We equip halls, stations and warehouses with fire protection, and buyers now ask for an automatic fire water monitor: a water cannon that hangs from the overhead main, finds a fire by itself and puts it out.
We have none to offer, and need a design to build ourselves.

1. Volume 300 a year. Works cost at most 1,500 euros.
2. It throws 20 L/s at 0.8 MPa, and the jet reaches at least 45 m. The main is rated at 1.6 MPa.
3. With water flowing, it changes from a jet to a spray at least 80 degrees wide within 8 seconds.
4. It aims all round without ever having to unwind, a full turn in under 40 seconds, and from straight down to at least 25 degrees above level. If power fails, it holds its aim.
5. On watch it sees the whole floor without moving. After an alarm it finds the fire's direction and sends a colour picture, with its own light for dark halls.
6. It bolts to a DN65 PN16 flange: 185 mm outside, eight 18 mm holes on 145 mm, raised face 122 mm.
7. In any position it stays within 700 mm below the flange face and 600 mm from the flange's axis. Dry mass at most 30 kg.
8. One fixed cable brings 24 V DC (120 W running, 200 W for a second), RS-485 and video.
9. Indoor air from 4 to 45 °C, with dust and condensation. It hangs over the public, so the mechanism is covered.
10. A fitter on a platform reaches the electronics without taking it off the main.
11. We have a machine shop, assembly and a pressure bench. Regional suppliers offer foundry work, forging, pressing, sheet metal, welding, plastics moulding and forming, printing, rubber, gears, surface treatment and circuit boards.

The designer's answer:

**What the water does to the machine**

1. At 0.8 MPa water leaves at √(2 × 800,000 / 1,000) = 40 m/s, so 20 L/s recoils with 20 × 40 = 800 N. I size the structure for 1,200 N, half as much again, and the waterway for 1.6 MPa.

2. The jet line crosses the tilt axis and never passes beside the pan axis. Recoil then loads bearings, and the motors only move weight and overcome drag.

**Keeping the barrel central**

3. The water divides under the inlet, passes through two return bends and meets again in a tee that carries the barrel. Each branch has a 40 mm bore: 10 L/s over 1,257 mm² is 8 m/s. A single arm needs a 56 mm bore for the same speed. Its seal, about 68 mm across, would push sideways with 1.6 × π × 34² = 5.8 kN on one tilt bearing. In the tee the two side thrusts cancel.

4. Pan body, bends and tee are sand-cast A356 with cored bores, since the curved passages can't be drilled. They are machined at the joints and hard anodised, because O-rings turn on or in them. The inlet flange is ductile iron: I estimate 205 MPa in its neck when the bolts are drawn up, against a yield of 320. The neck is 108 mm long, because with 38 mm the nozzle, aimed 30 degrees up, would rise about 60 mm above the flange face. Recoil bends it with 1,200 × 0.28 = 336 N m, which adds only 8 MPa.

**Hanging and turning under pressure**

5. The pan body hangs from a ground 304 spigot on two sealed ball bearings, 6913 and 6813, 22.5 mm apart. Pressure pulls down with 1.6 × π × 31² = 4.8 kN. The lower bearing takes this. Recoil is worst with the jet 30 degrees up: it then passes 114 mm from the upper bearing, and loads the lower one sideways with 1,200 × 114 / 22.5 = 6.1 kN. A slewing ring would carry both, but two catalogue bearings suit the cost aim better. Makers advise at most a quarter of the static rating as thrust on so light a bearing, 0.25 × 16 = 4 kN, so the lower one must give way to a stronger one.

6. Each tilt trunnion runs on 28 Torlon balls of 6 mm. Half the recoil, 600 N, and at peak torque about 1,400 N from the tilt gear put some 5 × 2,000 / 28 = 360 N on the worst ball. Pressure adds up to 1.6 × π × 26² / 28 = 121 N along the axis; both together must be worked out, then tested. Steel balls would dent the anodised aluminium.

**Aim that stays put**

7. Both axes use the same worm set, 70 to 1, with a lead angle of 4.6 degrees. It should hold by itself, so power loss needs no brake. A planetary drive alone would be more efficient, but needs a brake on each axis.

8. A 1.6 N m gearmotor gives 1.6 × 70 × 0.4 = 45 N m, and 90 at the current limit. Tilt needs about 6.4 kg × 9.81 × 0.25 m = 16 N m, plus 4 for water in the barrel and the seals' drag. At 140 rpm the axis turns 12 degrees a second.

9. The wheel is bronze and the worm hardened steel, in a greased case. Tilt ends at steel pins 43 mm from the axis, which take 90 / 0.043 = 2.1 kN. Pan has no stops: a slip ring on its axis carries power, data and video. A wound cable would have to unwind.

**One nozzle, two patterns**

10. A fixed baffle with a 45 degree cone spreads the water into a 90 degree sheet. A sleeve slides 20 mm forward to gather it into a jet. Moving the baffle instead would change the flow as well as the pattern.

11. The baffle's cone lies 5 mm ahead of the nozzle's flare, a gap of 3.5 mm across the flow. The narrowest ring is 2π × 23.9 × 3.54 = 530 mm², which passes 21 L/s at 40 m/s before losses. That is tight, so the baffle sits on a thread with a lock nut: one more millimetre opens about 630 mm².

12. Crossed vanes behind the nozzle straighten the flow for reach. An M8 screw drives the sleeve: 0.4 N m × 2π / 0.00125 m × 0.2 = 400 N, against the 250 N I allow. At 190 rpm it moves 4 mm/s.

**Seeing the fire**

13. An ultraviolet tube stands out of the lowest point and watches all round while everything is parked. Scanning the hall with the barrel instead would wear the drives day and night. An infrared sensor behind an upright slit then finds the bearing, and one behind a level slit on the barrel finds the elevation. The camera rides beside the barrel, and a white 15 W LED spotlight on the barrel's other side lights its picture. Infrared lamps would give one without colour, and the camera's closed tube sheds only about 10 W/m² × 0.02 m² = 0.2 W a degree, too little for white LEDs of that power. The spotlight's fins bring it to 0.034 m² and 0.34 W a degree, so some 10 W of heat warm it by about 30 degrees.

**Covers for 300 a year**

14. Shells, lower box and dome are 3 mm ASA, vacuum-formed and routed. If one injection tool costs 50,000 euros, three years' output carries 56 euros a unit for one cover alone. Forming asks for draft and round edges. Small covers with tunnels and bosses are printed in PA12, without tools.

15. The upper shell must be open where the barrel swings. The electronics therefore hang in the lower box, shut off from above by the steel tray, a foam gasket and three glands. Slits in the dome, well below the boards, let it breathe.

**Making**

- Sand-cast and machined: flange, pan body, bends, tee.
- Turned or milled: spigot, race rings, barrel, nozzle, worm housings, collar.
- Hobbed: worm wheels and spur gears.
- Laser-cut: drive plates, lamp plate and vanes; also bent: tray, carrier, sensor bracket.
- Moulded: the EPDM bumper.
- Bought: gearmotors, bearings, balls, slip ring, seals, sensors, camera, spotlight, plugs and glands.

**Assembly and service**

1. Join flange, spigot and pan wheel; add the race ring with its bearings and circlip.
2. Enter the conduit, hang the pan body and push in the pan drive.
3. Build tee, tilt wheel, rings and balls. Join it with the bends, test at 2.4 MPa, then fit the tilt drive.
4. Set the baffle on its stem, then screw on barrel, shaper and nozzle.
5. Clamp the collar with actuator, locator, spotlight and camera; fit sleeve, covers, mouth and bumper.
6. Hang tray, slip ring and carrier with the boards. Four leads loop across the tilt axis from a tie on the barrel to a gland; plug the cables.
7. Fit the shells, then the box with its dome.

For service, six screws release the box. A loose turn in the dome sensor's lead lets it be unplugged with the box lowered.

**Check against the brief**

The pressure test calls for sums still to be done; the monitor can't be released until they are settled.

- Cost: not costed; the 1,500 euros stay open until suppliers have quoted. Shared drives, formed covers and catalogue bearings serve it.
- Flow and reach: to be tested. The outlet has little in hand: 20 L/s take 0.71 MPa there, which leaves 0.09 for losses. These must be worked out first, and the baffle reset to suit.
- 1.6 MPa: not met until a stronger lower bearing is chosen; then to be tested, on every unit as far as the tee, at 1.5 × 1.6 = 2.4 MPa, as is usual for pressure parts. The castings' walls, the screws, the lower bearing and the tilt balls must first be worked out for that; each bend pulls at its balls with up to 2.4 × π × 26² = 5.1 kN.
- Pattern change: 20 mm in 5 s at the motor's rated speed; with water flowing, to be tested. Spray width: 90 degrees by the cone, to be tested.
- Aim: met; endless pan, 30 s a turn (limit 40), straight down to 30 degrees up (25 asked). Hold without power: by the worm's angle, to be tested.
- Detection and picture: to be tested in a hall. In the dark the spotlight's 1,500 lm, spread over 40 degrees or 0.38 sr, give 1,500 / 0.38 / 45² = 1.9 lux at 45 m. Whether that power is enough for a colour picture of a hall has to be tested. The nozzle's mouth also stands in the way: toward the barrel it hides the hall from the camera beyond about 4 degrees, being 10 mm aside and 151 mm ahead of the lens, and shades the spotlight beyond about 11, being 25 mm aside and 127 mm ahead of its middle. Whether enough of the hall is then both lit and in view has to be tested too. If it isn't, both must move outward.
- Flange: met; 185 mm outside, eight 18 mm holes on 145 mm, raised face 122 mm.
- Room: met; 673 mm down (limit 700) with the barrel just short of vertical and the sleeve forward, about 505 mm out (limit 600). Aimed 30 degrees up, the nozzle stays about 10 mm below the flange face.
- Mass: estimated at 24 to 27 kg, to be weighed.
- Supply: met while running; (3.5 + 0.3) × 24 = 91 W and 15 W for the spotlight make 106 W running. At the motors' limit it is 166 + 15 = 181 W of the 200 allowed, too close to count before it is measured; if it is more, that limit must drop. If the hall asks for a stronger spotlight, 120 − 106 = 14 W are left for it.
- Climate: to be tested. Covers: met for the drives, but not for the slot that the barrel needs. It is 84 mm wide and must get a brush seal, which isn't in the model yet. Service access: met; six screws free the box from below.

Trade-offs, some still open:

- The pan and tilt motor bridges carry 1.5 A continuously, but their 3 A limit for only about a second. Their own cut-out resets itself, so in a jam the controller must switch them off.
- Wheel teeth see an estimated 410 MPa at 90 N m, where the bronze bears about 425. Before release the teeth must be worked out more closely, or the 3 A limit lowered.
- The control board's harness plug is of the same kind as the motor plugs, so it could be put in the wrong board. It needs a header with another number of poles.
- Hand cranking needs the covers off; normally the panel steers.

design.py (build123d, millimetres) builds the pieces and their assembly, and ends with product, the parts list, where each made piece names the folder of its shop programs. Its other words: bodies: what moves as one, the first standing still; joins: how the copies of a body hold; joints: a tree, each at 0 in the pose drawn; stops: copies that meet at the end of a range; couples: gears, screws, belts and cables; cables: drawn only; order: each copy with the way it comes from, and how far; show: about six seconds of the product at work; stands: false if it is held, hung or bolted down; mounted: what a wall, door or bench holds; part_of: the larger machine; in_place: wound, tied or threaded where it sits; carries: the load of its use; yearly: how many are made in a year; spec: the ratings, loads, sizes and flows of such a product; drives: what moves each axis; tools: tool points with their payload. Part 1 of 4:

FILE: design.py
"""Ceiling-hung automatic tracking fire water monitor, 20 L/s at 0.8 MPa: pan, tilt and a powered jet/spray sleeve."""

import functools
import math

from build123d import *


# ---------------------------------------------------------------- sizes
# Outlines are lists of corners; a third number rounds the corner, or chamfers it if it is negative.
# Turned outlines are (radius, height). A place of a hole or a screw has its z pointing out of the work.

TAP_DRILL = {3: 2.5, 4: 3.3, 5: 4.2, 6: 5, 8: 6.8, 10: 8.5}
CLEAR = {3: 3.4, 4: 4.5, 5: 5.5, 6: 6.6}
CLINCH_HOLE, STANDOFF_HOLE, DOWEL_PRESS = 5.4, 4.2, 0.02
DOWEL_PLAY, DOWEL_FLOAT, EDGE_BREAK = 0.06, 1, 0.5  # a dowel's room across its slot and along it; the chamfer of a cut edge


def polar(r, angle):
    return r * math.cos(math.radians(angle)), r * math.sin(math.radians(angle))


def circle_of(r, angles):
    return [polar(r, a) for a in angles]


def four(x, y):
    return [(i * x, j * y) for i, j in ((1, 1), (-1, 1), (-1, -1), (1, -1))]


def from_above(points, z):
    return [Pos(x, y, z) for x, y in points]


def from_below(points, z):
    return [Pos(x, y, z) * Rot(180, 0, 0) for x, y in points]


def radial(r, angle, z):
    return Rot(0, 0, angle) * Pos(r, 0, z) * Rot(0, 90, 0)


# Axes. Heights in the pan body count from the tilt axis; lengths along the barrel count from it too.
AXIS_HEIGHT, TILT_AHEAD, DROOP = 382, 98, 26
TILT_DOWN, TILT_UP, STROKE = 90, 30, 20
BODY = Pos(0, 0, AXIS_HEIGHT)
TILT = Pos(-TILT_AHEAD, 0, 0) * Rot(90, 0, 0)  # in the pan body: x to the rear, y up
BARREL = BODY * Pos(-TILT_AHEAD, 0, 0) * Rot(0, -90 - DROOP, 0)  # z along the jet, x toward the actuator

# Worm set, the same on both axes: 70 to 1, self-locking
MODULE, WHEEL_TEETH, HELIX, WHEEL_WIDTH, BACKLASH, CENTRES = 1.5, 70, 4.6, 12, 0.08, 62
FACE_MODULE = MODULE / math.cos(math.radians(HELIX))
WHEEL_R, TOOTH_STEP, WORM_LEAD = FACE_MODULE * WHEEL_TEETH / 2, 360 / WHEEL_TEETH, math.pi * FACE_MODULE
WHEEL_BORE_R, WHEEL_BOLT_R, WHEEL_RECESS, WHEEL_DOWEL, MAGNET_R, MAGNET_ANGLE = 35, 42, (9.5, 5.5), 6, 43, 90
# The bore centres the wheel. One dowel in a radial slot clocks it, one way only, and backs the screws' grip with 76 MPa of shear at 90 N m
WHEEL_BOLTS, WHEEL_DOWEL_ANGLE, WHEEL_DOWEL_IN, HUB_DOWEL_LONG, TEE_DOWEL_LONG = circle_of(WHEEL_BOLT_R, range(0, 360, 60)), 30, 10, 24, 20
WHEEL_SEAT_R, WHEEL_DOWEL_AT = WHEEL_BORE_R - 0.03, polar(WHEEL_BOLT_R, WHEEL_DOWEL_ANGLE)
WHEEL_DOWEL_TIP = Pos(*WHEEL_DOWEL_AT, WHEEL_WIDTH / 2 - WHEEL_DOWEL_IN)
# The throat wraps the teeth round the worm along lines 7.4 long: 290 MPa at 45 N m and 410 at 90, where the bronze bears 425
WORM_PITCH_R, WHEEL_RIM_R, THROAT_R, THROAT_DEEP = CENTRES - WHEEL_R, 54.7, 7.65, 0.7
WHEEL_BLANK = [(WHEEL_BORE_R, -WHEEL_WIDTH / 2, -0.5), (WHEEL_RIM_R, -WHEEL_WIDTH / 2), (WHEEL_RIM_R, WHEEL_WIDTH / 2), (WHEEL_BORE_R, WHEEL_WIDTH / 2, -0.8)]
MAGNET, MAGNET_POCKET = (6, 3), 6.1
WHEEL_MAGNET = from_below([polar(MAGNET_R, MAGNET_ANGLE)], -WHEEL_WIDTH / 2)
WORM_TIP_R, WORM_ROOT_R, WORM_HALF, WORM_GAP = 10.8, 7.45, 16, 1.1
WORM_PHASE = WORM_LEAD / 4  # a gap faces the wheel
FRONT_BEARING, REAR_BEARING = (8, 19, 6), (15, 28, 10)  # bore, outside, width: a floating 698-2RS, and a double-row 3902-2RS for the thrust of 1,700 N
FRONT_SEAT, REAR_SEAT, WORM_NOSE, WORM_END, COUPLING_SCREW, COUPLING_DEPTH, CRANK_HEX = -27, 32, -41, 56, 47.5, 17, (6, 6)
WORM_NECK = (7.2, WORM_HALF, 28)  # radius, from, to
WORM_CLIP = (7.15, REAR_SEAT + REAR_BEARING[2], REAR_SEAT + REAR_BEARING[2] + 1.1)  # DIN 471, 15 x 1
FRONT_R, REAR_R = ((bearing[0] + 0.008) / 2 for bearing in (FRONT_BEARING, REAR_BEARING))  # ground to m5
WORM = [(0, WORM_NOSE), (FRONT_R, WORM_NOSE, -0.5), (FRONT_R, FRONT_SEAT), (5.5, FRONT_SEAT), (5.5, -WORM_HALF), (WORM_TIP_R, -WORM_HALF, -1.5), (WORM_TIP_R, WORM_NECK[2]),
        (9.5, WORM_NECK[2]), (9.5, REAR_SEAT), (REAR_R, REAR_SEAT), (REAR_R, WORM_END, -0.5), (0, WORM_END)]
WORM_AXIS = Location(Plane((0, -CENTRES, 0), x_dir=(0, 0, 1), z_dir=(1, 0, 0)))  # in the drive, whose z is the wheel's axis
HOUSING_HALF, HOUSING_FRONT, HOUSING_REAR, HOUSING_BACK, SCALLOP_R, WORM_ROOM = 17, -34, 54, -79, 55.5, (24, -25)
HOUSING = [(HOUSING_REAR, HOUSING_BACK, 2), (HOUSING_REAR, -29, 2), (0, -29), (0, -35), (-51, -35, 3), (-51, -50, 3), (HOUSING_FRONT, -50, 8.5), (HOUSING_FRONT, HOUSING_BACK, 6)]
HOUSING_BOLTS, HOUSING_DOWELS, HOUSING_DOWEL = [(43, -44), (-44, -43)], [(18, -74.5), (-18, -74.5)], (4, 7)  # in the plate the first dowel has a hole, the second a slot along the worm
HOUSING_THROUGH, HOUSING_THREAD, PLATE_THREAD = HOUSING_REAR - HOUSING_FRONT + 9, 12, (16, 18)
MESH_WINDOW, MESH_WINDOW_Y, MESH_WINDOW_HIGH = (32, 25), -44.5, 16
HOUSING_CLIP, KEY_HOLE = (14.7, WORM_CLIP[1], WORM_CLIP[1] + 1.3), 6  # groove of DIN 472, 28 x 1.2, for a ring without lugs: the shaft clip's lugs pass it by 1.5
MOTOR_PLATE, MOTOR_NOSE, MOTOR_PLATE_BORE, MOTOR_RECESS = 6, (13.98, 3), 17, (8, 2.5)
MOTOR_PLATE_OUTLINE = [(21, 19.5, 6), (-21, 19.5, 6), (-21, -20, 4), (-15, -33, 4), (15, -33, 4), (21, -20, 4)]
MOTOR_PLATE_BOLTS = [(9, -26.5), (-9, -26.5)]
# 42 mm planetary gearmotor: pilot 25, four M4 on 35, shaft 8 with a flat
MOTOR_D, MOTOR_GEARBOX, MOTOR_CAN, MOTOR_ENCODER, MOTOR_PILOT, MOTOR_SHAFT = 42, 39, 46, (32, 11), (25, 2), (8, 20)
MOTOR_BOLTS = circle_of(17.5, range(45, 360, 90))
MOTOR_FACE, MOTOR_SEAT = HOUSING_REAR + MOTOR_PLATE, (MOTOR_PILOT[0] + 0.04, MOTOR_PILOT[1] + 0.3)
# A case round the wheel meets the worm's housing, and keeps the mesh in grease
WHEEL_CASE_R, WHEEL_CASE_WALL, WHEEL_CASE_LID, WHEEL_CASE_TOP, PRINT_PLAY = 58, 2, (50, 6.5), 9, 0.2
WHEEL_CASE = [(WHEEL_CASE_R - WHEEL_CASE_WALL, -HOUSING_HALF), (WHEEL_CASE_R, -HOUSING_HALF), (WHEEL_CASE_R, WHEEL_CASE_TOP, -1), (WHEEL_CASE_LID[0], WHEEL_CASE_TOP), WHEEL_CASE_LID,
              (WHEEL_CASE_R - WHEEL_CASE_WALL, WHEEL_CASE_LID[1])]
EAR_R, EAR_ANGLES, EAR_BOSS, EAR_PILOT, EAR_HOLE = 62, (30, 115, 205), (10, 13), (2.7, 11), 3.9
MESH_NIPPLE_ANGLE, MESH_NIPPLE_BOSS, NIPPLE_INSERT, MESH_GREASE_Z = 95, (11.5, 14), (7, 8), -1
MESH_NIPPLE = Pos(*polar(EAR_R, MESH_NIPPLE_ANGLE), WHEEL_CASE_TOP)

BODY_TOP, PAN_RING_HIGH, PLATE = 42, 32, 6
PAN_PLATE_TOP = BODY_TOP + PAN_RING_HIGH + PLATE
PAN_WHEEL_Z = PAN_PLATE_TOP + HOUSING_HALF
PAN_DRIVE_ANGLE = 15.5 * TOOTH_STEP  # the motor lies toward the shell's far rear corner
PAN_DRIVE = Pos(0, 0, PAN_WHEEL_Z) * Rot(0, 0, PAN_DRIVE_ANGLE)
LOWER_BEARING, UPPER_BEARING, LOWER_SEAT, PAN_RING_TOP = (65, 90, 13), (65, 85, 10), 3.5, 37.5  # 6913-2RS and 6813-2RS; heights in the ring
SWIVEL_GAP = 0.2  # only bearings and seals touch across a swivel
PAN_RING_R, PAN_SHOULDER_R, PAN_BOLT_R, PAN_PILOT, PAN_PLATE_BORE_R = 56, 40.5, 50, (LOWER_BEARING[1] / 2 - 0.06, 3), 45
PAN_BOLTS, PAN_BOLT_SEAT, PAN_SPOT, PAN_THREAD = circle_of(PAN_BOLT_R, [side + a for side in (0, 180) for a in (-48, -16, 16, 48)]), 32, 12, (17, 20)
PAN_PLATE_BOLTS, PAN_PLATE_THREAD = circle_of(PAN_BOLT_R, range(60, 360, 90)), (12, 15)
PAN_RING = [(LOWER_BEARING[1] / 2, 0, -0.5), (PAN_RING_R, 0, -0.5), (PAN_RING_R, PAN_RING_HIGH, -0.5), (PAN_PLATE_BORE_R - 0.02, PAN_RING_HIGH), (PAN_PLATE_BORE_R - 0.02, PAN_RING_TOP, -0.5),
            (UPPER_BEARING[1] / 2, PAN_RING_TOP, -0.5), (UPPER_BEARING[1] / 2, PAN_RING_TOP - UPPER_BEARING[2]), (PAN_SHOULDER_R, PAN_RING_TOP - UPPER_BEARING[2]),
            (PAN_SHOULDER_R, LOWER_SEAT + LOWER_BEARING[2]), (LOWER_BEARING[1] / 2, LOWER_SEAT + LOWER_BEARING[2])]
PAN_SEAL_R, SEAL_PLAY, SEAL_DEPTH, SEAL_WIDTH, SPIGOT_BORE_R = 33, 0.03, 2.4, 4, 27  # the play is for lands that stand still; 3 mm cord, squeezed 20%
MOVING_SEAL_DEPTH = 2.6  # rings that turn or slide are squeezed 13%, and run on ground stainless or on hard anodising
PAN_LAND_R, PAN_SEAL_Z, CLIP_ROOM, WEEP_HOLE = 31, 33, (41, 37.5), 2.5  # what passes the seal leaves by a weep hole, under the bearings
SPIGOT_FOOT, COLLAR_R, SPIGOT_COLLAR, SPIGOT_PILOT = 29, 49, 8, 12
SPIGOT_WHEEL = PAN_WHEEL_Z - WHEEL_WIDTH / 2 - SPIGOT_FOOT
SPIGOT_SHOULDER = SPIGOT_WHEEL + WHEEL_WIDTH
SPIGOT_TOP = SPIGOT_SHOULDER + SPIGOT_COLLAR + SPIGOT_PILOT
JOURNAL_R, JOURNAL = (LOWER_BEARING[0] + 0.012) / 2, (9, BODY_TOP + PAN_RING_TOP - SPIGOT_FOOT)  # ground to k5
SPIGOT = [(SPIGOT_BORE_R, 0, -1), (PAN_LAND_R, 0, -0.8), (PAN_LAND_R, JOURNAL[0]), (JOURNAL_R, JOURNAL[0], -0.5), (JOURNAL_R, JOURNAL[1]), (WHEEL_SEAT_R, JOURNAL[1], -0.5),
          (WHEEL_SEAT_R, SPIGOT_SHOULDER), (COLLAR_R, SPIGOT_SHOULDER, -0.5), (COLLAR_R, SPIGOT_SHOULDER + SPIGOT_COLLAR, -0.5), (PAN_SEAL_R - SEAL_PLAY, SPIGOT_SHOULDER + SPIGOT_COLLAR),
          (PAN_SEAL_R - SEAL_PLAY, SPIGOT_TOP, -0.8), (SPIGOT_BORE_R, SPIGOT_TOP, -0.5)]
SPIGOT_SEAL, SPIGOT_SEAT = SPIGOT_TOP - 5.5, BODY_TOP + LOWER_SEAT - SPIGOT_FOOT
SPIGOT_CLIP = (31, SPIGOT_SEAT - 2.65, SPIGOT_SEAT)  # DIN 471, 65 x 2.5

# Inlet flange: mating sizes of DN65 PN16 in EN 1092, 185 outside, eight holes of 18 on 145, raised face 122. Its bolts put 205 MPa in the neck; GJS-500 yields at 320
FLANGE_FOOT = SPIGOT_FOOT + SPIGOT_SHOULDER + SPIGOT_COLLAR
FLANGE_R, FLANGE_BACK, FLANGE_THICK, RAISED_FACE, NECK_R, INLET_R, FLANGE_HOLE, FLANGE_BOLT_R = 92.5, 136, 18, (61, 2), 43, 32.5, 18, 72.5  # the long neck keeps the nozzle below the raised face
FLANGE_TOP = FLANGE_BACK + FLANGE_THICK + RAISED_FACE[1]
FLANGE_HOLES = circle_of(FLANGE_BOLT_R, [22.5 + 45 * k for k in range(8)])
FLANGE = [(PAN_SEAL_R, 0, -1), (COLLAR_R, 0, -0.5), (COLLAR_R, 15), (NECK_R, 28, 4), (NECK_R, FLANGE_BACK, 4), (FLANGE_R, FLANGE_BACK, -1), (FLANGE_R, FLANGE_BACK + FLANGE_THICK, -1), (RAISED_FACE[0] + 2, FLANGE_BACK + FLANGE_THICK),
          (RAISED_FACE[0], FLANGE_TOP), (INLET_R, FLANGE_TOP, -1), (INLET_R, 40), (SPIGOT_BORE_R, SPIGOT_PILOT + 6), (SPIGOT_BORE_R, SPIGOT_PILOT + 0.5), (PAN_SEAL_R, SPIGOT_PILOT + 0.5)]
HUB_THREAD, HUB_DOWEL_DEPTH = (12, 14.5), 7

# The harness enters by a boss at the rear of the neck, and runs down the pan axis in a fixed conduit to a slip ring under the tray
CONDUIT_R, CONDUIT_WALL, CONDUIT_BEND, CONDUIT_FOOT, CONDUIT_END = 6, 2, 24, -84, 49
BOSS_Z, BOSS_SEAT, BOSS_SPOT, BOSS_WASHER, BOSS_THREAD, PLUG_THREAD = 44, 41, 23, 1.5, (18, 1.5), (16, 1.5)
BOSS_R, BOSS_START, BOSS_SHOULDER, BOSS_END, BOSS_HEX, BOSS_WAY, PLUG_DEPTHS = 11, 33, BOSS_SEAT + BOSS_WASHER, 72, (20, 10), 9, (14.5, 17)
BOSS = [(CONDUIT_R + 0.05, BOSS_START, -0.5), (BOSS_THREAD[0] / 2, BOSS_START, -1), (BOSS_THREAD[0] / 2, BOSS_SHOULDER), (BOSS_R, BOSS_SHOULDER), (BOSS_R, BOSS_END, -0.5), (BOSS_WAY / 2, BOSS_END),
        (BOSS_WAY / 2, CONDUIT_END), (CONDUIT_R + 0.05, CONDUIT_END)]
BOSS_RELIEF, BOSS_SEAL = (7.9, BOSS_SHOULDER - 2.5, BOSS_SHOULDER), (CONDUIT_R + 1.2, 44.5, 46.5)
COLUMN_R, COLUMN_BORE, CONDUIT_BUSH, CONDUIT_SEAL, COLUMN_WEEP = 14, 12.5, (16, -22, -14), 3.2, -64  # a ring under the bush holds the water, one in the foot its drips
SLIP_RING, SLIP_FLANGE, SLIP_ROTOR, SLIP_BOLTS, SLIP_THREAD = (25, 42), (44.5, 2.4), (7.8, 9), circle_of(17.5, (0, 120, 240)), (8, 9.5)

# Split waterway
PORT, PIPE_R, PIPE_BORE_R, BEND_R, PORT_FLANGE_R, PORT_BOLT_R, NOSE_R, NOSE_LONG, NOSE_SEAL = 84, 25, 20, 30, 47.5, 41, 26, 11, 7
PORT_BOLTS = circle_of(PORT_BOLT_R, (60, 120, 240, 300))
PORT_FLANGE, FORK_START, SOCKET_FLOOR, TOP_FLANGE = 12, (4, 30), 28, 11
FOOT_BOLTS, FOOT_SIZE, WEB_SIZE, CAST_DRAFT = four(25, 15), (32, 22, 12), (20, 4), 1.5
BEND_START, BEND_FLANGE, BEND_SEAT, BEND_SOCKET, TILT_REGISTER, SPOT_FACE = 2, 10, 8, 12, (32, 3), 14
BEND_PORTS = [(TILT_AHEAD / 2, 0), (-TILT_AHEAD / 2, 0)]
BEND_BOLTS = [(x + u, v) for x, _ in BEND_PORTS for u, v in PORT_BOLTS]
SIDES = [Rot(-90, 0, 0), Rot(90, 0, 0)]  # z outward: the far side, the near side

# Tilt swivels: one row of Torlon balls each, which don't dent the hard anodised trunnions
TILT_BALL, TILT_RACE_R, TILT_BALLS, TILT_PLUG, TILT_PLUG_ANGLE, TILT_NIPPLE_ANGLE = 6, 28, 28, 8, 90, 180
RACE_PLAY, RACE_SHIFT = 0.08, 0.055  # a groove's radius over its ball's, and its centre toward the other groove: 0.05 of play, contact at 47 degrees
TILT_RING_FLANGE, TILT_RING_LONG, TILT_RING_R, TILT_ROW, TILT_FELT = 11, 27, 35, -5.5, (31.2, -24.5, -20.5)
TILT_RING = [(TILT_RACE_R + SWIVEL_GAP, -TILT_RING_LONG, -1), (TILT_RING_R - 0.02, -TILT_RING_LONG, -0.8), (TILT_RING_R - 0.02, -TILT_RING_FLANGE), (PORT_FLANGE_R, -TILT_RING_FLANGE, -0.3), (PORT_FLANGE_R, 0, -0.3),
             (TILT_REGISTER[0] - 0.02, 0), (TILT_REGISTER[0] - 0.02, 2.5, -0.5), (TILT_RACE_R + SWIVEL_GAP, 2.5, -0.5)]
TILT_WHEEL_Y = PORT - TILT_RING_FLANGE - PLATE - HOUSING_HALF
TILT_DRIVE_ANGLE = 2  # lifts the motor clear of the tray
TILT_DRIVE = TILT * Pos(0, 0, -TILT_WHEEL_Y) * Rot(0, 0, TILT_DRIVE_ANGLE)
TILT_WHEEL_ANGLE = 4.5 * TOOTH_STEP
TEE_R, TEE_NECK_R, TEE_SHOULDER, WATER_R = 33, 31.5, TILT_WHEEL_Y + WHEEL_WIDTH / 2, 24
TEE_FACE, TEE_COLLAR = TILT_WHEEL_Y - WHEEL_WIDTH / 2, 10
TRUNNION = [(TILT_RACE_R - SWIVEL_GAP, TEE_SHOULDER), (TILT_RACE_R - SWIVEL_GAP, PORT + 1.5, -0.8), (NOSE_R - SWIVEL_GAP, PORT + 1.5), (NOSE_R - SWIVEL_GAP, PORT + NOSE_LONG, -0.8)]
TEE_SEAT = [(COLLAR_R, TEE_FACE - TEE_COLLAR), (COLLAR_R, TEE_FACE, -0.5), (WHEEL_SEAT_R, TEE_FACE), (WHEEL_SEAT_R, TEE_SHOULDER, -0.8)]
TEE_WEB, TEE_THREAD = [(-16, 20), (16, 20), (16, 44), (0, 47.5), (-16, 44)], (12.5, 14.5)  # the web fills the gap between seat and outlet
TEE_WHEEL = Rot(90, 0, 0) * Rot(0, 0, TILT_DRIVE_ANGLE + TILT_WHEEL_ANGLE - DROOP - 90) * Pos(0, 0, -TILT_WHEEL_Y)  # the wheel's place on the tee
NIPPLE_THREAD, GREASE_HOLE, GREASE_CHANNEL = (7, 10), 2.5, (2, 0.5)

# Drive plates, limit switches and stops
DRIVE_PLATE_R, DRIVE_PAD = WHEEL_CASE_R + 0.5, [(52, -25), (52, -81, 5), (-30, -81, 8), (-52, -50, 6), (-52, -35, 4), (-35, -25)]
SWITCH_SIZE, SWITCH_TIP, SWITCH_BOLT_RS, SWITCH_TAB = (29, 9, 4), 41.5, (61.5, 67.5), (72, 16)
SWITCH_PAST = 10  # a switch sees its magnet from 11 to 14 degrees away
# On the tilt they trip shortly before the stops, and the encoder counts the rest of the way. The pan is endless, and has them as two separate reference marks.
SWITCH_ANGLES = [TILT_WHEEL_ANGLE + MAGNET_ANGLE + a for a in (TILT_DOWN - DROOP + SWITCH_PAST, -TILT_UP - DROOP - SWITCH_PAST)]
STOP_PIN, STOP_R, STOP_ANGLE, STOP_LONG, STRIKER_LONG = 8, 43, 270, 10, 22  # a pin in the tilt wheel meets two in the plate, with 2,100 N at most
STOP_APART = 2 * math.degrees(math.asin(STOP_PIN / 2 / STOP_R))
TILT_STOPS = circle_of(STOP_R, [TILT_DRIVE_ANGLE + TILT_WHEEL_ANGLE + STOP_ANGLE + a for a in (TILT_DOWN - DROOP + STOP_APART, -TILT_UP - DROOP - STOP_APART)])
STRIKER_HOLE = Pos(*polar(STOP_R, STOP_ANGLE), WHEEL_WIDTH / 2)
PORT_RELIEF = (2 * PORT_FLANGE_R + 4, 3.5)  # in the tilt plate's back, for the pan body's flange

# Barrel, stream shaper and nozzle. Their joints are G2 (ISO 228) with an O-ring behind the thread.
G2_R, G2_PITCH, JOINT, JOINT_LAND_R = 29.8, 2.309, 26, 31
BARREL_AT, SHAPER_AT, NOZZLE_AT = 88, 140, 196
BARREL_R, SHAPER_R, SHAPER_BAND, SHAPER_FLATS = 35, 37, (40, 20, 36), 76
BARREL_LONG, SHAPER_LONG = SHAPER_AT - BARREL_AT + JOINT, NOZZLE_AT - SHAPER_AT + JOINT
VANE_R, VANE_LONG, VANE_THICK = 25.75, 51, 1.5
SOCKET = [(G2_R, JOINT), (G2_R, 9.5), (JOINT_LAND_R, 9.5), (JOINT_LAND_R, 0, -0.8)]
SOCKET_RELIEF = (G2_R + 0.3, JOINT - 4, JOINT)


def male_end(end):
    return [(JOINT_LAND_R - SEAL_PLAY, end - JOINT), (JOINT_LAND_R - SEAL_PLAY, end - 17, -0.5), (G2_R, end - 17), (G2_R, end, -1.5)]


def male_grooves(end):
    """The thread's relief and the O-ring's groove: radius, from, to."""
    return (28.2, end - 17, end - 13), (JOINT_LAND_R - 1.6, end - 23, end - 20.3)


BARREL_OUTLINE = [(BARREL_R, 0, -1), (BARREL_R, BARREL_LONG - JOINT, -0.5), *male_end(BARREL_LONG), (WATER_R, BARREL_LONG), (WATER_R, JOINT), *SOCKET]
SHAPER = [(SHAPER_R, 0, -1), (SHAPER_R, SHAPER_BAND[1]), (SHAPER_BAND[0], SHAPER_BAND[1], -1), (SHAPER_BAND[0], SHAPER_BAND[2], -1), (SHAPER_R, SHAPER_BAND[2]), (SHAPER_R, SHAPER_LONG - JOINT, -0.5), *male_end(SHAPER_LONG),
          (WATER_R, SHAPER_LONG), (WATER_R, JOINT + VANE_LONG), (VANE_R, JOINT + VANE_LONG), (VANE_R, JOINT, -0.5), *SOCKET]
SLEEVE_AT, NOZZLE_END, NOZZLE_R, GUIDE_R, FLARE, SPIDER_R, SPIDER_THICK = 235, 360, 37, 33, 7, 28, 14  # with the sleeve back, the water clears the mouth's cone and passes through its teeth
GUIDE_PLAY, GUIDE_BAND, GUIDE_BANDS = 0.2, (GUIDE_R - 1.53, 1.5, 8), (62, 134)  # the sleeve rides on two PTFE bands: root radius, thickness, width
CLAMP_AT, CLAMP_SEAT_R = 206, 35.5  # the collar butts on a shoulder
NOZZLE_LONG = NOZZLE_END - NOZZLE_AT
NOZZLE = [(NOZZLE_R, 0, -0.8), (NOZZLE_R, CLAMP_AT - NOZZLE_AT), (CLAMP_SEAT_R, CLAMP_AT - NOZZLE_AT), (CLAMP_SEAT_R, SLEEVE_AT - NOZZLE_AT, -0.5), (GUIDE_R - GUIDE_PLAY, SLEEVE_AT - NOZZLE_AT),
          (GUIDE_R - GUIDE_PLAY, NOZZLE_LONG, -0.8), (WATER_R + FLARE, NOZZLE_LONG), (WATER_R, NOZZLE_LONG - FLARE, 4), (WATER_R, JOINT + SPIDER_THICK), (SPIDER_R, JOINT + SPIDER_THICK), (SPIDER_R, JOINT, -0.3), *SOCKET]
NOZZLE_SEAL = NOZZLE_LONG - 15
SPIDER_HUB_R, SPOKE, SPOKE_FILLET = 10, 6, 3.5
SPIDER = [(0, 0), (SPIDER_R - 0.15, 0, -0.5), (SPIDER_R - 0.15, SPIDER_THICK, -0.5), (0, SPIDER_THICK)]
SPIDER_KEY_ANGLE, SPIDER_KEY, SPIDER_KEY_TIP = 120, (5.2, 4), 25  # a sealed set screw reaches into the end of a spoke, so that the baffle can be undone
BAFFLE_AT, BAFFLE_R, BAFFLE_LONG, BAFFLE_LIFT, BAFFLE_THREAD = 340, 29, 30, 5, (18, 22)
BAFFLE_CONE = NOZZLE_END - FLARE + BAFFLE_LIFT - WATER_R - BAFFLE_AT  # where its cone of 45 degrees meets the axis
BAFFLE = [(0, 0), (11, 0, -0.5), (11, BAFFLE_CONE + 11, 4), (BAFFLE_R, BAFFLE_CONE + BAFFLE_R, 4), (BAFFLE_R, BAFFLE_LONG, -1), (0, BAFFLE_LONG)]
PIN_SPANNER, PIN_HOLE = [(18, 0), (-18, 0)], (4, 4)
STEM_AT, STEM_LONG, STEM_R, STEM_NECK = NOZZLE_AT + JOINT, 134, 7, 102
STEM = [(0, 0), (5, 0, -1), (5, SPIDER_THICK), (STEM_R, SPIDER_THICK), (STEM_R, STEM_NECK, -1), (5, STEM_NECK), (5, STEM_LONG, -1), (0, STEM_LONG)]
STEM_RELIEFS = [(4, SPIDER_THICK - 2.5, SPIDER_THICK), (4, STEM_NECK, STEM_NECK + 3)]
SLEEVE_R, MOUTH_AT, MOUTH_THREAD_R, MOUTH_PITCH, MOUTH_THREAD = 44, 335, 40, 1.5, 17  # M80 x 1.5
SLEEVE_SHOULDER = MOUTH_AT - SLEEVE_AT
SLEEVE = [(GUIDE_R, 0, -1), (SLEEVE_R, 0, -2), (SLEEVE_R, SLEEVE_SHOULDER, -0.5), (MOUTH_THREAD_R, SLEEVE_SHOULDER), (MOUTH_THREAD_R, SLEEVE_SHOULDER + MOUTH_THREAD - 0.5, -1), (GUIDE_R, SLEEVE_SHOULDER + MOUTH_THREAD - 0.5, -0.5)]
SLEEVE_RELIEF = (MOUTH_THREAD_R - 1.1, SLEEVE_SHOULDER, SLEEVE_SHOULDER + 3)
SLEEVE_PORT = radial(SLEEVE_R, 280, 26)  # a set screw shuts the guide's grease hole
MOUTH_R, MOUTH_SHOULDER, TEETH_RS, TEETH_TOP, FOG_TEETH, FOG_SLOT = 57, 39, (46, 50.5), 44, 48, (3, 4)
MOUTH = [(MOUTH_THREAD_R, 0), (MOUTH_R, 0, -0.5), (MOUTH_R, MOUTH_SHOULDER, -1), (TEETH_RS[1], MOUTH_SHOULDER), (TEETH_RS[1], TEETH_TOP), (TEETH_RS[0], TEETH_TOP), (TEETH_RS[0], MOUTH_SHOULDER + 0.5),
         (GUIDE_R + 0.2, 26), (GUIDE_R + 0.2, MOUTH_THREAD), (MOUTH_THREAD_R, MOUTH_THREAD)]
MOUTH_RELIEF = (MOUTH_THREAD_R + 0.3, MOUTH_THREAD - 3, MOUTH_THREAD)
BUMPER_RS, BUMPER_LIP, BUMPER_FRONT, BUMPER_RIBS, BUMPER_GROOVE, BUMPER_PARTING = (63, 66), 7, 46, 32, (4.5, 2), 41
BUMPER_BORE_R = MOUTH_R - 1.2  # stretched 2% over the mouth
BUMPER = [(BUMPER_BORE_R, -BUMPER_LIP, 1), (BUMPER_RS[0], -BUMPER_LIP, 3), (BUMPER_RS[1], BUMPER_PARTING), (BUMPER_RS[1] - 0.3, BUMPER_FRONT, 2), (TEETH_RS[1] + 0.7, BUMPER_FRONT, 1), (TEETH_RS[1] + 0.5, MOUTH_SHOULDER),
          (BUMPER_BORE_R, MOUTH_SHOULDER)]

# Collar on the nozzle: it carries the actuator, the camera, the spotlight and the elevation locator. The nozzle's thread ends at any angle, so the collar is levelled, then pinched
CLAMP_THICK, CLAMP_R, CLAMP_SLIT, CLAMP_FILLET = 16, 42, 2, 3.5
PINCH_LUG, PINCH_AT, TOP_LUG, ACTUATOR_BOLTS = (54, 12), -48.5, (52, 15), [(46, 5.5), (46, -5.5)]
ACTUATOR_DOWELS, ACTUATOR_DOWEL = [(41.5, -11), (41.5, 11)], (4, 12)  # in the actuator plate the first has a hole, the second a slot toward it
CAMERA_OFF, CAMERA_ANGLE, CAMERA_PAD = 76, 282, (47.5, 21)
LUG_BOLTS = [(42, 15), (42, -15)]
LOCATOR_OFF, LOCATOR_ARM = 76, (95, 10)  # on the far side

# Sleeve actuator
ACTUATOR_AT, ACTUATOR_PLATE, SCREW_UP, GEAR_TEETH, GEAR_MODULE = CLAMP_AT + CLAMP_THICK, 10, 73, 28, 1
MOTOR_UP = SCREW_UP + GEAR_TEETH * GEAR_MODULE
CASE_MID, CASE_SIZE, CASE_CORNER, CASE_R, CASE_WALL = (SCREW_UP + MOTOR_UP) / 2, (66, 48), 5, 19, 2.5
CASE_BOLTS = [(CASE_MID + x, y) for x, y in four(26, 19.5)]
TONGUE, TONGUE_SCREW, TONGUE_THREAD = (38, 15), 47.5, (4.8, 5.7)  # a bonding screw stands in its near side
WIRE_AT, WIRE_HOLE, WIRE_TUNNEL, GROMMET_ROOM, LEAD_HOLE = (87.5, 14), 5, 7.4, (11.5, 2), 7  # a tunnel takes the motor's lead past the gears
HOOD_LONG, HOOD_FLANGE, HOOD_LAP, HOOD_NOSE, COVER_DEEP, COVER_BOSS_UP, COVER_BOSS = 62, 5, 3, 11, 19, 66, (9, 3)
PARTITION = 82.5  # it shuts the motor's dry room off from the screw's, which drains by the post's slot
CASE_GASKET, CASE_PAD = 1.5, (7, 1)  # closed-cell EPDM, squeezed by a third when the pads at the screws seat
FLANGED_BEARING = (8, 16, 5, 18, 1.1)  # F688: bore, outside, width, flange, its thickness
SMALL_MOTOR, SMALL_PILOT, SMALL_SHAFT, SMALL_RECESS = (28, 25, 31), (16, 2), (6, 20), 5  # 28 mm planetary gearmotor, four M3 on 22
SMALL_ENCODER = (20, 5)  # it counts the stroke from the rear stop, which is found at low current
SMALL_BOLTS, SMALL_SEAT = circle_of(11, range(45, 360, 90)), (SMALL_PILOT[0] + 0.03, SMALL_MOTOR[0] + 0.5)
GEAR_WIDTH, GEAR_HUB, GEAR_GAP, GEAR_SCREW_ANGLE = 5, (7, 6.5), 3, 90
GEAR_BLANK = [(3, 0, -0.3), (GEAR_MODULE * (GEAR_TEETH / 2 + 1), 0), (GEAR_MODULE * (GEAR_TEETH / 2 + 1), GEAR_WIDTH), (GEAR_HUB[0], GEAR_WIDTH), (GEAR_HUB[0], GEAR_WIDTH + GEAR_HUB[1], -0.3), (3, GEAR_WIDTH + GEAR_HUB[1], -0.3)]
LEAD_PITCH, LEAD_TAIL, LEAD_COLLAR, LEAD_END = 1.25, -GEAR_GAP - GEAR_WIDTH - GEAR_HUB[1], ACTUATOR_PLATE + FLANGED_BEARING[4], 62
LEAD_SCREW = [(0, LEAD_TAIL), (2.99, LEAD_TAIL, -0.4), (2.99, -GEAR_GAP), (4, -GEAR_GAP, -0.3), (4, LEAD_COLLAR), (5.2, LEAD_COLLAR), (5.2, LEAD_COLLAR + 1.5), (4, LEAD_COLLAR + 1.5), (4, LEAD_END, -0.8), (0, LEAD_END)]
LEAD_GROOVES = [(3, -FLANGED_BEARING[4] - 0.8, -FLANGED_BEARING[4]), (3.2, LEAD_COLLAR + 1.5, LEAD_COLLAR + 3.5)]
SHAFT_FLAT = 0.5
POST_AT, POST_HEX, POST_SEAT, POST_SPOT, POST_PIN, POST_TOP, POST_SLOT = 246, 14, 42.5, 16.5, (12, 8.5), 81, 17.5
POST = [(0, -POST_PIN[1]), (POST_PIN[0] / 2 - 0.02, -POST_PIN[1], -0.5), (POST_PIN[0] / 2 - 0.02, 0), (0, 0)]

# Camera
CAMERA_AT, CAMERA_LONG, CAMERA_R, CAMERA_BORE_R, BEZEL_R, BEZEL = 135, 99, 27, 24.5, 22, 3
CAP_THREAD_R, CAP_PITCH, CAP_AT, CAP_LONG, CAP_THREAD, GLAND_THREAD = 25, 1, 8, 17, 28, (12, 1.5)  # M50 x 1
CAP_LAND_R, CAP_LAND = 25.2, 6  # the O-ring seals in a wider mouth, and never meets the thread
GLASS_SEAL, GLASS_RECESS_R = 1.2, 23.75  # the glass seats on a step in the tube, so the recess under it sets the O-ring's squeeze
GLASS_SEAT = CAMERA_LONG - BEZEL - GLASS_SEAL
CAMERA_TUBE = [(CAP_LAND_R, 0, -0.6), (CAMERA_R, 0, -0.3), (CAMERA_R, CAMERA_LONG, 1.5), (BEZEL_R, CAMERA_LONG, -1), (BEZEL_R, CAMERA_LONG - BEZEL), (GLASS_RECESS_R, CAMERA_LONG - BEZEL), (GLASS_RECESS_R, GLASS_SEAT),
               (CAMERA_BORE_R, GLASS_SEAT), (CAMERA_BORE_R, CAP_THREAD), (CAP_THREAD_R, CAP_THREAD), (CAP_THREAD_R, CAP_AT + CAP_LAND + 1), (CAP_LAND_R, CAP_AT + CAP_LAND + 1)]
CAMERA_RELIEF = (CAP_THREAD_R + 0.1, CAP_THREAD - 2, CAP_THREAD)
CAP = [(GLAND_THREAD[0] / 2, 0), (CAP_LAND_R - SEAL_PLAY, 0, -0.3), (CAP_LAND_R - SEAL_PLAY, CAP_LAND), (CAP_THREAD_R, CAP_LAND), (CAP_THREAD_R, CAP_LONG, -0.7), (19, CAP_LONG), (19, 8), (GLAND_THREAD[0] / 2, 8)]
CAP_SEAL, CAP_RELIEF = (CAP_LAND_R - 1.2, 2, 4), (CAP_THREAD_R - 0.8, CAP_LAND, CAP_LAND + 2)
GLASS, LUG_THICK = (48.6, 3), 5
GLASS_AT = GLASS_SEAT - GLASS[1]
LUG = [(35, -20.5, 2), (57.5, -20.5), (57.5, 20.5), (35, 20.5, 2)]
SLED_AT, SLED_R, SLED_WALL, BULKHEAD, LENS_D, MODULE_BOLTS, MODULE_BOSS = CAP_AT + CAP_LONG, 24.2, 1.3, (77, 80), 14, four(14, 14), (4.6, 8)
MODULE_LEVEL = Rot(0, 0, 270 - CAMERA_ANGLE)  # the board is turned back by the lug's slant, so that its rows lie along the tilt axis
MODULE_BOARD, MODULE_HOLE, MODULE_PILOT = 32, 2.4, 1.7  # the trade's square camera board, with holes on 28
SLED_KEY, SLED_KEYWAY = radial(CAMERA_R, 180, 86), (3.2, 9)  # a sealed set screw keeps the camera upright while the cap is screwed in; the gland is tightened last
# Its light is a spotlight on the barrel's far side, on a plate behind the collar's arm that has the barrel locator's holes twice
LAMP_OFF, LAMP_SIZE, LAMP_FINS, LAMP_PLATE = 50, (70, 45), (23, 4, range(8, 30, 7)), (38, 20)  # fins: root radius, gap, where the gaps start

# Flame sensors
BLOCK_SIZE, BLOCK_BOLTS, BLOCK_FRONT, SLIT, SENSOR_THREAD, SENSOR_IN, SENSOR_OUT = (34, 18, 30), [(12, 0), (-12, 0)], 3, (9, 1.5), (12, 1), 14, 20
SENSOR_HOLE, UV_SIZE, UV_TUBE, BLOCK_THREAD, BLOCK_CORNER = 13, (32, 55), (14, 20), (11, 14), 2
FILTER = (18, 10, 1)  # glued over each slit

# The bearing locator's head stands out of the dome's channel. Its sensor looks 45 degrees down through an upright slit, whose fan runs from 7 degrees up to 10 past plumb
HEAD_WIDE, HEAD_BACK, HEAD_FRONT, HEAD_BOTTOM, HEAD_TOP, HEAD_BEVEL = 32, -9, 8, -8, 7, 13
HEAD = [(HEAD_TOP, HEAD_BACK), (HEAD_TOP, HEAD_FRONT), (HEAD_BOTTOM, HEAD_FRONT, -HEAD_BEVEL), (HEAD_BOTTOM, HEAD_BACK)]
HEAD_FACE = Pos(0, HEAD_BOTTOM + HEAD_BEVEL / 2, HEAD_FRONT - HEAD_BEVEL / 2) * Rot(45, 0, 0)
FAN_SLIT, FAN_SENSOR, FAN_SENSOR_DEEP, FAN_SENSOR_BORE = (16, 0.5, 6), (5.4, 4), 5.5, 5.5  # the slit's saw, width and depth
HEAD_BOLTS, HEAD_THREAD, HEAD_LEAD_AT, HEAD_LEAD = [(11, 2), (-11, 2)], (8, 9.5), (0, 4), (5, 2.5)
HEAD_BED = 0.2  # adhesive sealant evens out the formed floor and shuts its holes

# Shells, formed from ASA sheet. The wall is thicker on top of the tool and thinner down its sides; drawn at its mean
WALL, SHELL_SIDE, SHELL_DRAFT, SHELL_EDGE = 3, 152, 1, 8
SEAM = 0.8  # each half stops so far from the middle, so that both seat on the tray before their rims meet
SHELL_FRONT, SHELL_REAR, SHELL_BOTTOM, SHELL_TOP, SHELL_STEP = -75, 182, -89, 125, (120, 87)
LOBE_R, LOBE_APART, LOBE_DRAFT, LOBE_BLEND, SLOT_HALF, SLOT_TOP, SLOT_CORNER = 90, 60, 1.2, 4, 42, -146, 25
SHELL_BOLTS = [(x, z) for x in (-4, 90) for z in (-46, -16)]
SHELL_WASHER = (4, 8, 1)  # rubber, so that the shells can grow with heat
NECK_HOLE_R, SHELL_HOLE = 52, 5
BOX_X, BOX_HALF, BOX_CORNER, BOX_EDGE, BOX_DRAFT, BOX_TOP, BOX_BOTTOM, BOX_HOLE_R = 70, 112.5, 16, 6, 1, -85, -253, 96
BOX_FLANGE, BOX_ROOT = (-58, 184.5, 130, 8), 1.8  # front, rear, half width, corner; the fillet at its root
BOX_BOLTS = [(x, side * y) for x, y in ((-50, 108), (78, 120), (168, 120)) for side in (1, -1)]
BOX_GASKET, BOX_SPACER = (5, 3), (7.1, 5)  # closed-cell EPDM between box and tray, squeezed by a third when the flange meets the spacers
BOX_RIM = BOX_TOP - 2
DOME_R, DOME_SKIRT, DOME_RIM_R, DOME_DRAFT, CEMENT = 107, 8, 108.5, 1.5, 0.1
WINDOW_ANGLE, CHANNEL_HALF, CHANNEL_R, CHANNEL_DROP, CHANNEL_EDGE = 222, 18, 98, 14, 3.5
CHANNEL = Rot(0, 0, WINDOW_ANGLE) * Pos(0, 0, -CHANNEL_DROP) * Rot(0, DOME_DRAFT, 0)  # at the centre of its floor's arc
# Two slits let the box breathe, well below the boards' carrier
CHANNEL_SLIT, CHANNEL_SLIT_DEEP, VENT_ANGLE, VENT_DIP, VENT, VENT_DEEP = (2.5, -9, -23), 16, 185, 40, (20, 2.5), 6
UV_HOLE, DRAIN, DRAIN_AT = 17.5, 3, (13.5, 0)  # the ultraviolet tube stands out of the pole and watches all round
DOME = Pos(BOX_X, 0, BOX_BOTTOM - CEMENT - DOME_SKIRT)

# Frame
TRAY_THICK, TRAY_WING, TRAY_WING_TOP = 3, (-18, 104), -4  # the tray is the box's lid; the foot and the screws that pierce it are bedded in sealant
TRAY_TOP, TRAY_CORNER = BOX_TOP + TRAY_THICK, 6
TRAY_GLANDS, TRAY_GLAND_HOLE, DRIVE_LEADS = [(-18, -50), (100, -30), (112, 45)], 25.3, (4.5, 2.5, 2.5)  # for the barrel, the pan drive and the tilt drive
TRAY_GLAND, TRAY_GLAND_HEX, TRAY_GLAND_HIGH, GLAND_WAYS = (25, 1.5, 10), (30, 5), 27, [(5, 0), (0, 0), (-5, 0), (-6.5, -4)]
BARREL_LEADS, LEAD_LANE, TIE_AT, TIE_BAND, TIE_BUNDLE = (4, 4, 3, 2.5), 4.5, 92, (4.8, 1.2), (17, 22.5)  # four leads cross the tilt axis, gripped on the barrel and in the tray
CARRIER_THICK, CARRIER_FLOOR, CARRIER_X, CARRIER_HALF, CARRIER_LEG, CARRIER_FOOT = 1.5, -226, (-16, 142), 88, (25, 115), 105
CARRIER_BOLTS, CARRIER_GROMMET, GROMMET_HOLE = [(x, y) for x in (35, 105) for y in (98.5, -98.5)], (72, 5), 14
BRACKET_THICK, BRACKET_HALF, BRACKET_FOOT, BRACKET_BOLTS, BRACKET_TAIL = 2, 12, 20, [(13, 6), (13, -6)], 18
BRACKET_OFF, BRACKET_DROP = 24, 101
LOOP_AT, LOOP_R, LOOP_DROP, LOOP_RISE = (25, 12), 30, 55, 3  # a loose turn in the dome locator's lead lets it be plugged with the box lowered
STANDOFF, BOARD_THICK = 10, 1.6
BOARDS = {"control": ((70, -44), (124, 76)), "driver": ((80, 46), (100, 60))}  # middle, size
BOARD_HOLE, BOARD_INSET, BOARD_CORNER = 3.2, 4.5, 3
# Keyed sockets: where their middles lie on the board
CONTROL_SOCKETS = {"camera": (-52, 18), "barrel locator": (-52, 6), "dome locator": (-22, 31), "ultraviolet": (-8, 31), "pan left": (21, -31), "pan right": (35, -31), "tilt down": (53, 18), "tilt up": (53, 6)}
TWELVE_VOLT = ("camera", "ultraviolet")  # four poles, with the screen; the 5 V sensors have three, so that the leads can't be swapped
HARNESS_SOCKET, LAMP_SOCKET, CONTROL_LINK, DRIVER_LINK, POWER_SOCKET = (-4, -31), (-52, -6), (24, 30), (14, -23), (40, -8)
POWER_PINS, POWER_PIN_HOLE = [(-1.98, 0.55), (1.98, 0.55)], 1.7  # JST VH, pitch 3.96
DRIVER_SOCKETS = {"sleeve": (-28, 23), "tilt": (0, 23), "pan": (28, 23)}


# ---------------------------------------------------------------- features

TOP_DOWN, BOTTOM_UP = (Align.CENTER, Align.CENTER, Align.MAX), (Align.CENTER, Align.CENTER, Align.MIN)


def outline(corners, plane=Plane.XY):
    with BuildSketch(plane) as sketch:
        with BuildLine():
            Polyline(*[c[:2] for c in corners], close=True)
        make_face()
        for x, y, size in (c for c in corners if len(c) == 3):
            corner = sketch.vertices().sort_by_distance((x, y, 0))[0]
            fillet(corner, size) if size > 0 else chamfer(corner, -size)
    return sketch.sketch


def turned(corners, axis=Axis.Z, mode=Mode.ADD):
    revolve(outline(corners, Plane.XZ if axis == Axis.Z else Plane.XY), axis, mode=mode)


def groove(r, start, end, to, axis=Axis.Z):
    turned([(r, start), (to, start), (to, end), (r, end)], axis, Mode.SUBTRACT)


def seal_groove(r, at, axis=Axis.Z, depth=SEAL_DEPTH):
    groove(r - depth, at - SEAL_WIDTH / 2, at + SEAL_WIDTH / 2, r + 1, axis)


def race(r, at, ball, axis=Axis.Z, shift=RACE_SHIFT):
    with BuildSketch(Plane.XZ if axis == Axis.Z else Plane.XY) as section:
        with Locations((r + shift, at)):
            Circle(ball / 2 + RACE_PLAY)
    revolve(section.sketch, axis, mode=Mode.SUBTRACT)


def outer_race(r, at, ball):
    race(r, at, ball, shift=-RACE_SHIFT)
    groove(r + ball / 2 + GREASE_CHANNEL[1], at - GREASE_CHANNEL[0] / 2, at + GREASE_CHANNEL[0] / 2, r)


def holes(places, d, depth):
    with Locations(*places):
        Cylinder(d / 2, depth, align=TOP_DOWN, mode=Mode.SUBTRACT)


def lead_in(places, d, size=0.5):
    with Locations(*places):
        Cone(d / 2 - 0.5, d / 2 + size, size + 0.5, align=TOP_DOWN, mode=Mode.SUBTRACT)


def tapped(places, thread, depth, drilled):
    holes(places, thread, depth)
    holes(places, TAP_DRILL[thread], drilled)


def dowel_slot(point, d, angle, z=0):
    """The dowel bears on its flanks, and floats along it."""
    with BuildSketch(Plane.XY.offset(z)) as sketch:
        with Locations(point):
            SlotCenterToCenter(DOWEL_FLOAT, d + DOWEL_PLAY, rotation=angle)
    return sketch.sketch


def hexagon(across, start, end, mode=Mode.ADD):
    with BuildSketch(Plane.XY.offset(start)) as sketch:
        RegularPolygon(across / 2, 6, major_radius=False)
    extrude(sketch.sketch, end - start, mode=mode)


def on(frame, places):
    return [frame * p for p in places]


def inside_corners(sketch):
    """The corners of a sketch's outer edge that point into it."""
    face = sketch.faces()[0]
    return [v for v in face.outer_wire().vertices() if sum(face.is_inside((v.X + x, v.Y + y, 0)) for x, y in circle_of(0.2, range(5, 360, 15))) > 13]


def involute_outline(module, teeth, pitch_r, backlash, plane, shift=0, tip=None):
    """Teeth of 20 degrees, the first on x, shifted outward by so many millimetres; the blank sets their tips."""
    base, tip, root = pitch_r * math.cos(math.radians(20)), tip or pitch_r + 1.1 * module, pitch_r - 1.25 * module + shift
    unrolled = lambda r: math.sqrt(max((r / base) ** 2 - 1, 0)) - math.acos(min(base / r, 1))
    half = lambda r: math.degrees(math.pi / 2 / teeth + (shift * math.tan(math.radians(20)) - backlash / 2) / pitch_r + unrolled(pitch_r) - unrolled(r))
    edges = []
    for at in (360 / teeth * k for k in range(teeth)):
        rise, fall = ([polar(r, at + way * half(r)) for r in (root, (root + tip) / 2, tip)] for way in (-1, 1))
        edges += [Edge.make_three_point_arc(*arc) for arc in (rise, (rise[2], polar(tip, at), fall[2]), fall[::-1])]
        edges.append(Edge.make_line(fall[0], polar(root, at + 360 / teeth - half(root))))
    return plane * Face(Wire(edges))


# ---------------------------------------------------------------- inlet and pan swivel


BOSS_HOLE, BOSS_HOLE_DEEP = radial(NECK_R, 0, BOSS_Z), 15

def make_inlet_flange():
    with BuildPart() as part:
        turned(FLANGE)
        holes(from_below(FLANGE_HOLES, FLANGE_BACK), FLANGE_HOLE, FLANGE_THICK)
        lead_in(from_below(FLANGE_HOLES, FLANGE_BACK) + from_above(FLANGE_HOLES, FLANGE_BACK + FLANGE_THICK), FLANGE_HOLE, EDGE_BREAK)
        tapped(from_below(WHEEL_BOLTS, 0), 5, *HUB_THREAD)
        extrude(dowel_slot(WHEEL_DOWEL_AT, WHEEL_DOWEL, WHEEL_DOWEL_ANGLE), HUB_DOWEL_DEPTH, mode=Mode.SUBTRACT)
        holes([BOSS_HOLE], BOSS_SPOT, NECK_R - BOSS_SEAT)
        holes([BOSS_HOLE], BOSS_THREAD[0], BOSS_HOLE_DEEP)
    return part.part


def make_inlet_spigot():
    with BuildPart() as part:
        turned(SPIGOT)
        seal_groove(PAN_SEAL_R, SPIGOT_SEAL)
        groove(*SPIGOT_CLIP, JOURNAL_R + 1)
        holes(from_below(WHEEL_BOLTS, SPIGOT_SHOULDER), CLEAR[5], SPIGOT_COLLAR)
        holes(from_below([WHEEL_DOWEL_AT], SPIGOT_SHOULDER), WHEEL_DOWEL - DOWEL_PRESS, SPIGOT_COLLAR)
    return part.part


def make_plug_boss():
    mouth = [Pos(0, 0, BOSS_END)]
    with BuildPart() as part:
        turned(BOSS)
        groove(*BOSS_RELIEF, BOSS_R)
        groove(*BOSS_SEAL, CONDUIT_R)
        holes(mouth, PLUG_THREAD[0], PLUG_DEPTHS[0])
        holes(mouth, PLUG_THREAD[0] - PLUG_THREAD[1], PLUG_DEPTHS[1])
        with BuildSketch(Plane.XY.offset(BOSS_END)):
            Circle(BOSS_HEX[0])
            RegularPolygon(BOSS_HEX[0] / 2, 6, major_radius=False, mode=Mode.SUBTRACT)
        extrude(amount=-BOSS_HEX[1], mode=Mode.SUBTRACT)
    return part.part


def make_conduit():
    top = FLANGE_FOOT + BOSS_Z
    with BuildPart() as part:
        with BuildLine(Plane.XZ):
            FilletPolyline((0, CONDUIT_FOOT), (0, top), (CONDUIT_END, top), radius=CONDUIT_BEND)
        with BuildSketch(Plane.XY.offset(CONDUIT_FOOT)):
            Circle(CONDUIT_R)
            Circle(CONDUIT_R - CONDUIT_WALL, mode=Mode.SUBTRACT)
        sweep()
        chamfer([end.outer_wire().edge() for end in part.faces().filter_by(GeomType.PLANE)], 0.5)
    return part.part


TILT_PLUG_HOLE, TILT_NIPPLE_HOLE = radial(PORT_FLANGE_R, TILT_PLUG_ANGLE, TILT_ROW), radial(PORT_FLANGE_R, TILT_NIPPLE_ANGLE, TILT_ROW)
RING_WALL = 21  # deeper than a tilt ring is thick


def make_pan_race_ring():
    with BuildPart() as part:
        turned(PAN_RING)
        tapped(from_below(PAN_BOLTS, 0), 6, *PAN_THREAD)
        tapped(from_above(PAN_PLATE_BOLTS, PAN_RING_HIGH), 6, *PAN_PLATE_THREAD)
    return part.part


def make_tilt_race_ring():
    with BuildPart() as part:
        turned(TILT_RING)
        outer_race(TILT_RACE_R, TILT_ROW, TILT_BALL)
        groove(*TILT_FELT, TILT_RACE_R)
        holes(from_above(PORT_BOLTS, 0), CLEAR[6], TILT_RING_FLANGE)
        holes([TILT_PLUG_HOLE], TILT_PLUG, RING_WALL)
        tapped([TILT_NIPPLE_HOLE], 6, *NIPPLE_THREAD)
        holes([TILT_NIPPLE_HOLE], GREASE_HOLE, RING_WALL)
    return part.part


# ---------------------------------------------------------------- cast waterway


def fork(r, reach):
    """Both branches of the pan body's pipe."""
    with BuildPart() as part:
        with BuildLine(Plane.YZ):
            turn = JernArc(FORK_START, (0, -1), BEND_R, 90)
            Line(turn @ 1, (reach, 0))
        with BuildSketch(Plane.XY.offset(FORK_START[1])):
            with Locations((0, FORK_START[0])):
                Circle(r)
        sweep()
        split(bisect_by=Plane.XZ, keep=Keep.BOTTOM)
        mirror(about=Plane.XZ)
    return part.part


def pan_body_shape(top, port, stock=0):
    """The outside of the pan body, with the outlines of its top and its ports."""
    with BuildPart() as part:
        add(fork(PIPE_R, PORT - 6))
        turned([(0, 0), (PIPE_R - 3, 0), (39, 20), (39, BODY_TOP - TOP_FLANGE - 2, 3), (PAN_RING_R, BODY_TOP - TOP_FLANGE, 1.5), *top])
        for side in (1, -1):
            turned([(r, side * y, *c) for r, y, *c in [(0, PORT - PORT_FLANGE - 8), (PIPE_R - 1, PORT - PORT_FLANGE - 8), (PIPE_R + 4, PORT - PORT_FLANGE - 2), (PORT_FLANGE_R, PORT - PORT_FLANGE, 1.5), *port]], Axis.Y)
        long, wide, high = FOOT_SIZE
        sole = TRAY_TOP - stock - 1
        extrude(outline([(-wide, sole), (wide, sole), (wide, TRAY_TOP + high, 2), (-wide, TRAY_TOP + high, 2)], Plane.YZ), long, both=True, taper=CAST_DRAFT)
        extrude(outline([(-WEB_SIZE[1] - 5, TRAY_TOP + 3), (WEB_SIZE[1] + 5, TRAY_TOP + 3), (WEB_SIZE[1], TRAY_TOP + 22), (WEB_SIZE[1], 6), (-WEB_SIZE[1], 6), (-WEB_SIZE[1], TRAY_TOP + 22)], Plane.YZ), WEB_SIZE[0], both=True, taper=CAST_DRAFT)
        Cylinder(COLUMN_R, -TRAY_TOP - 3, align=TOP_DOWN)
    return part.part


def pan_body_room(past=0):
    with BuildPart() as part:
        add(fork(PIPE_BORE_R, PORT + NOSE_LONG + past))
        turned([(0, 6), (PIPE_BORE_R - 3, 6), (SPIGOT_BORE_R, 19), (SPIGOT_BORE_R, BODY_TOP + past), (0, BODY_TOP + past)])
    return part.part


PAN_PILOT_TOP = Pos(0, 0, BODY_TOP + PAN_PILOT[1])
WEEP_HOLES = [(radial(PAN_RING_R, 180, CLIP_ROOM[1] + 1), PAN_RING_R - CLIP_ROOM[0] + 1), (radial(COLUMN_R, 90, COLUMN_WEEP), COLUMN_R)]
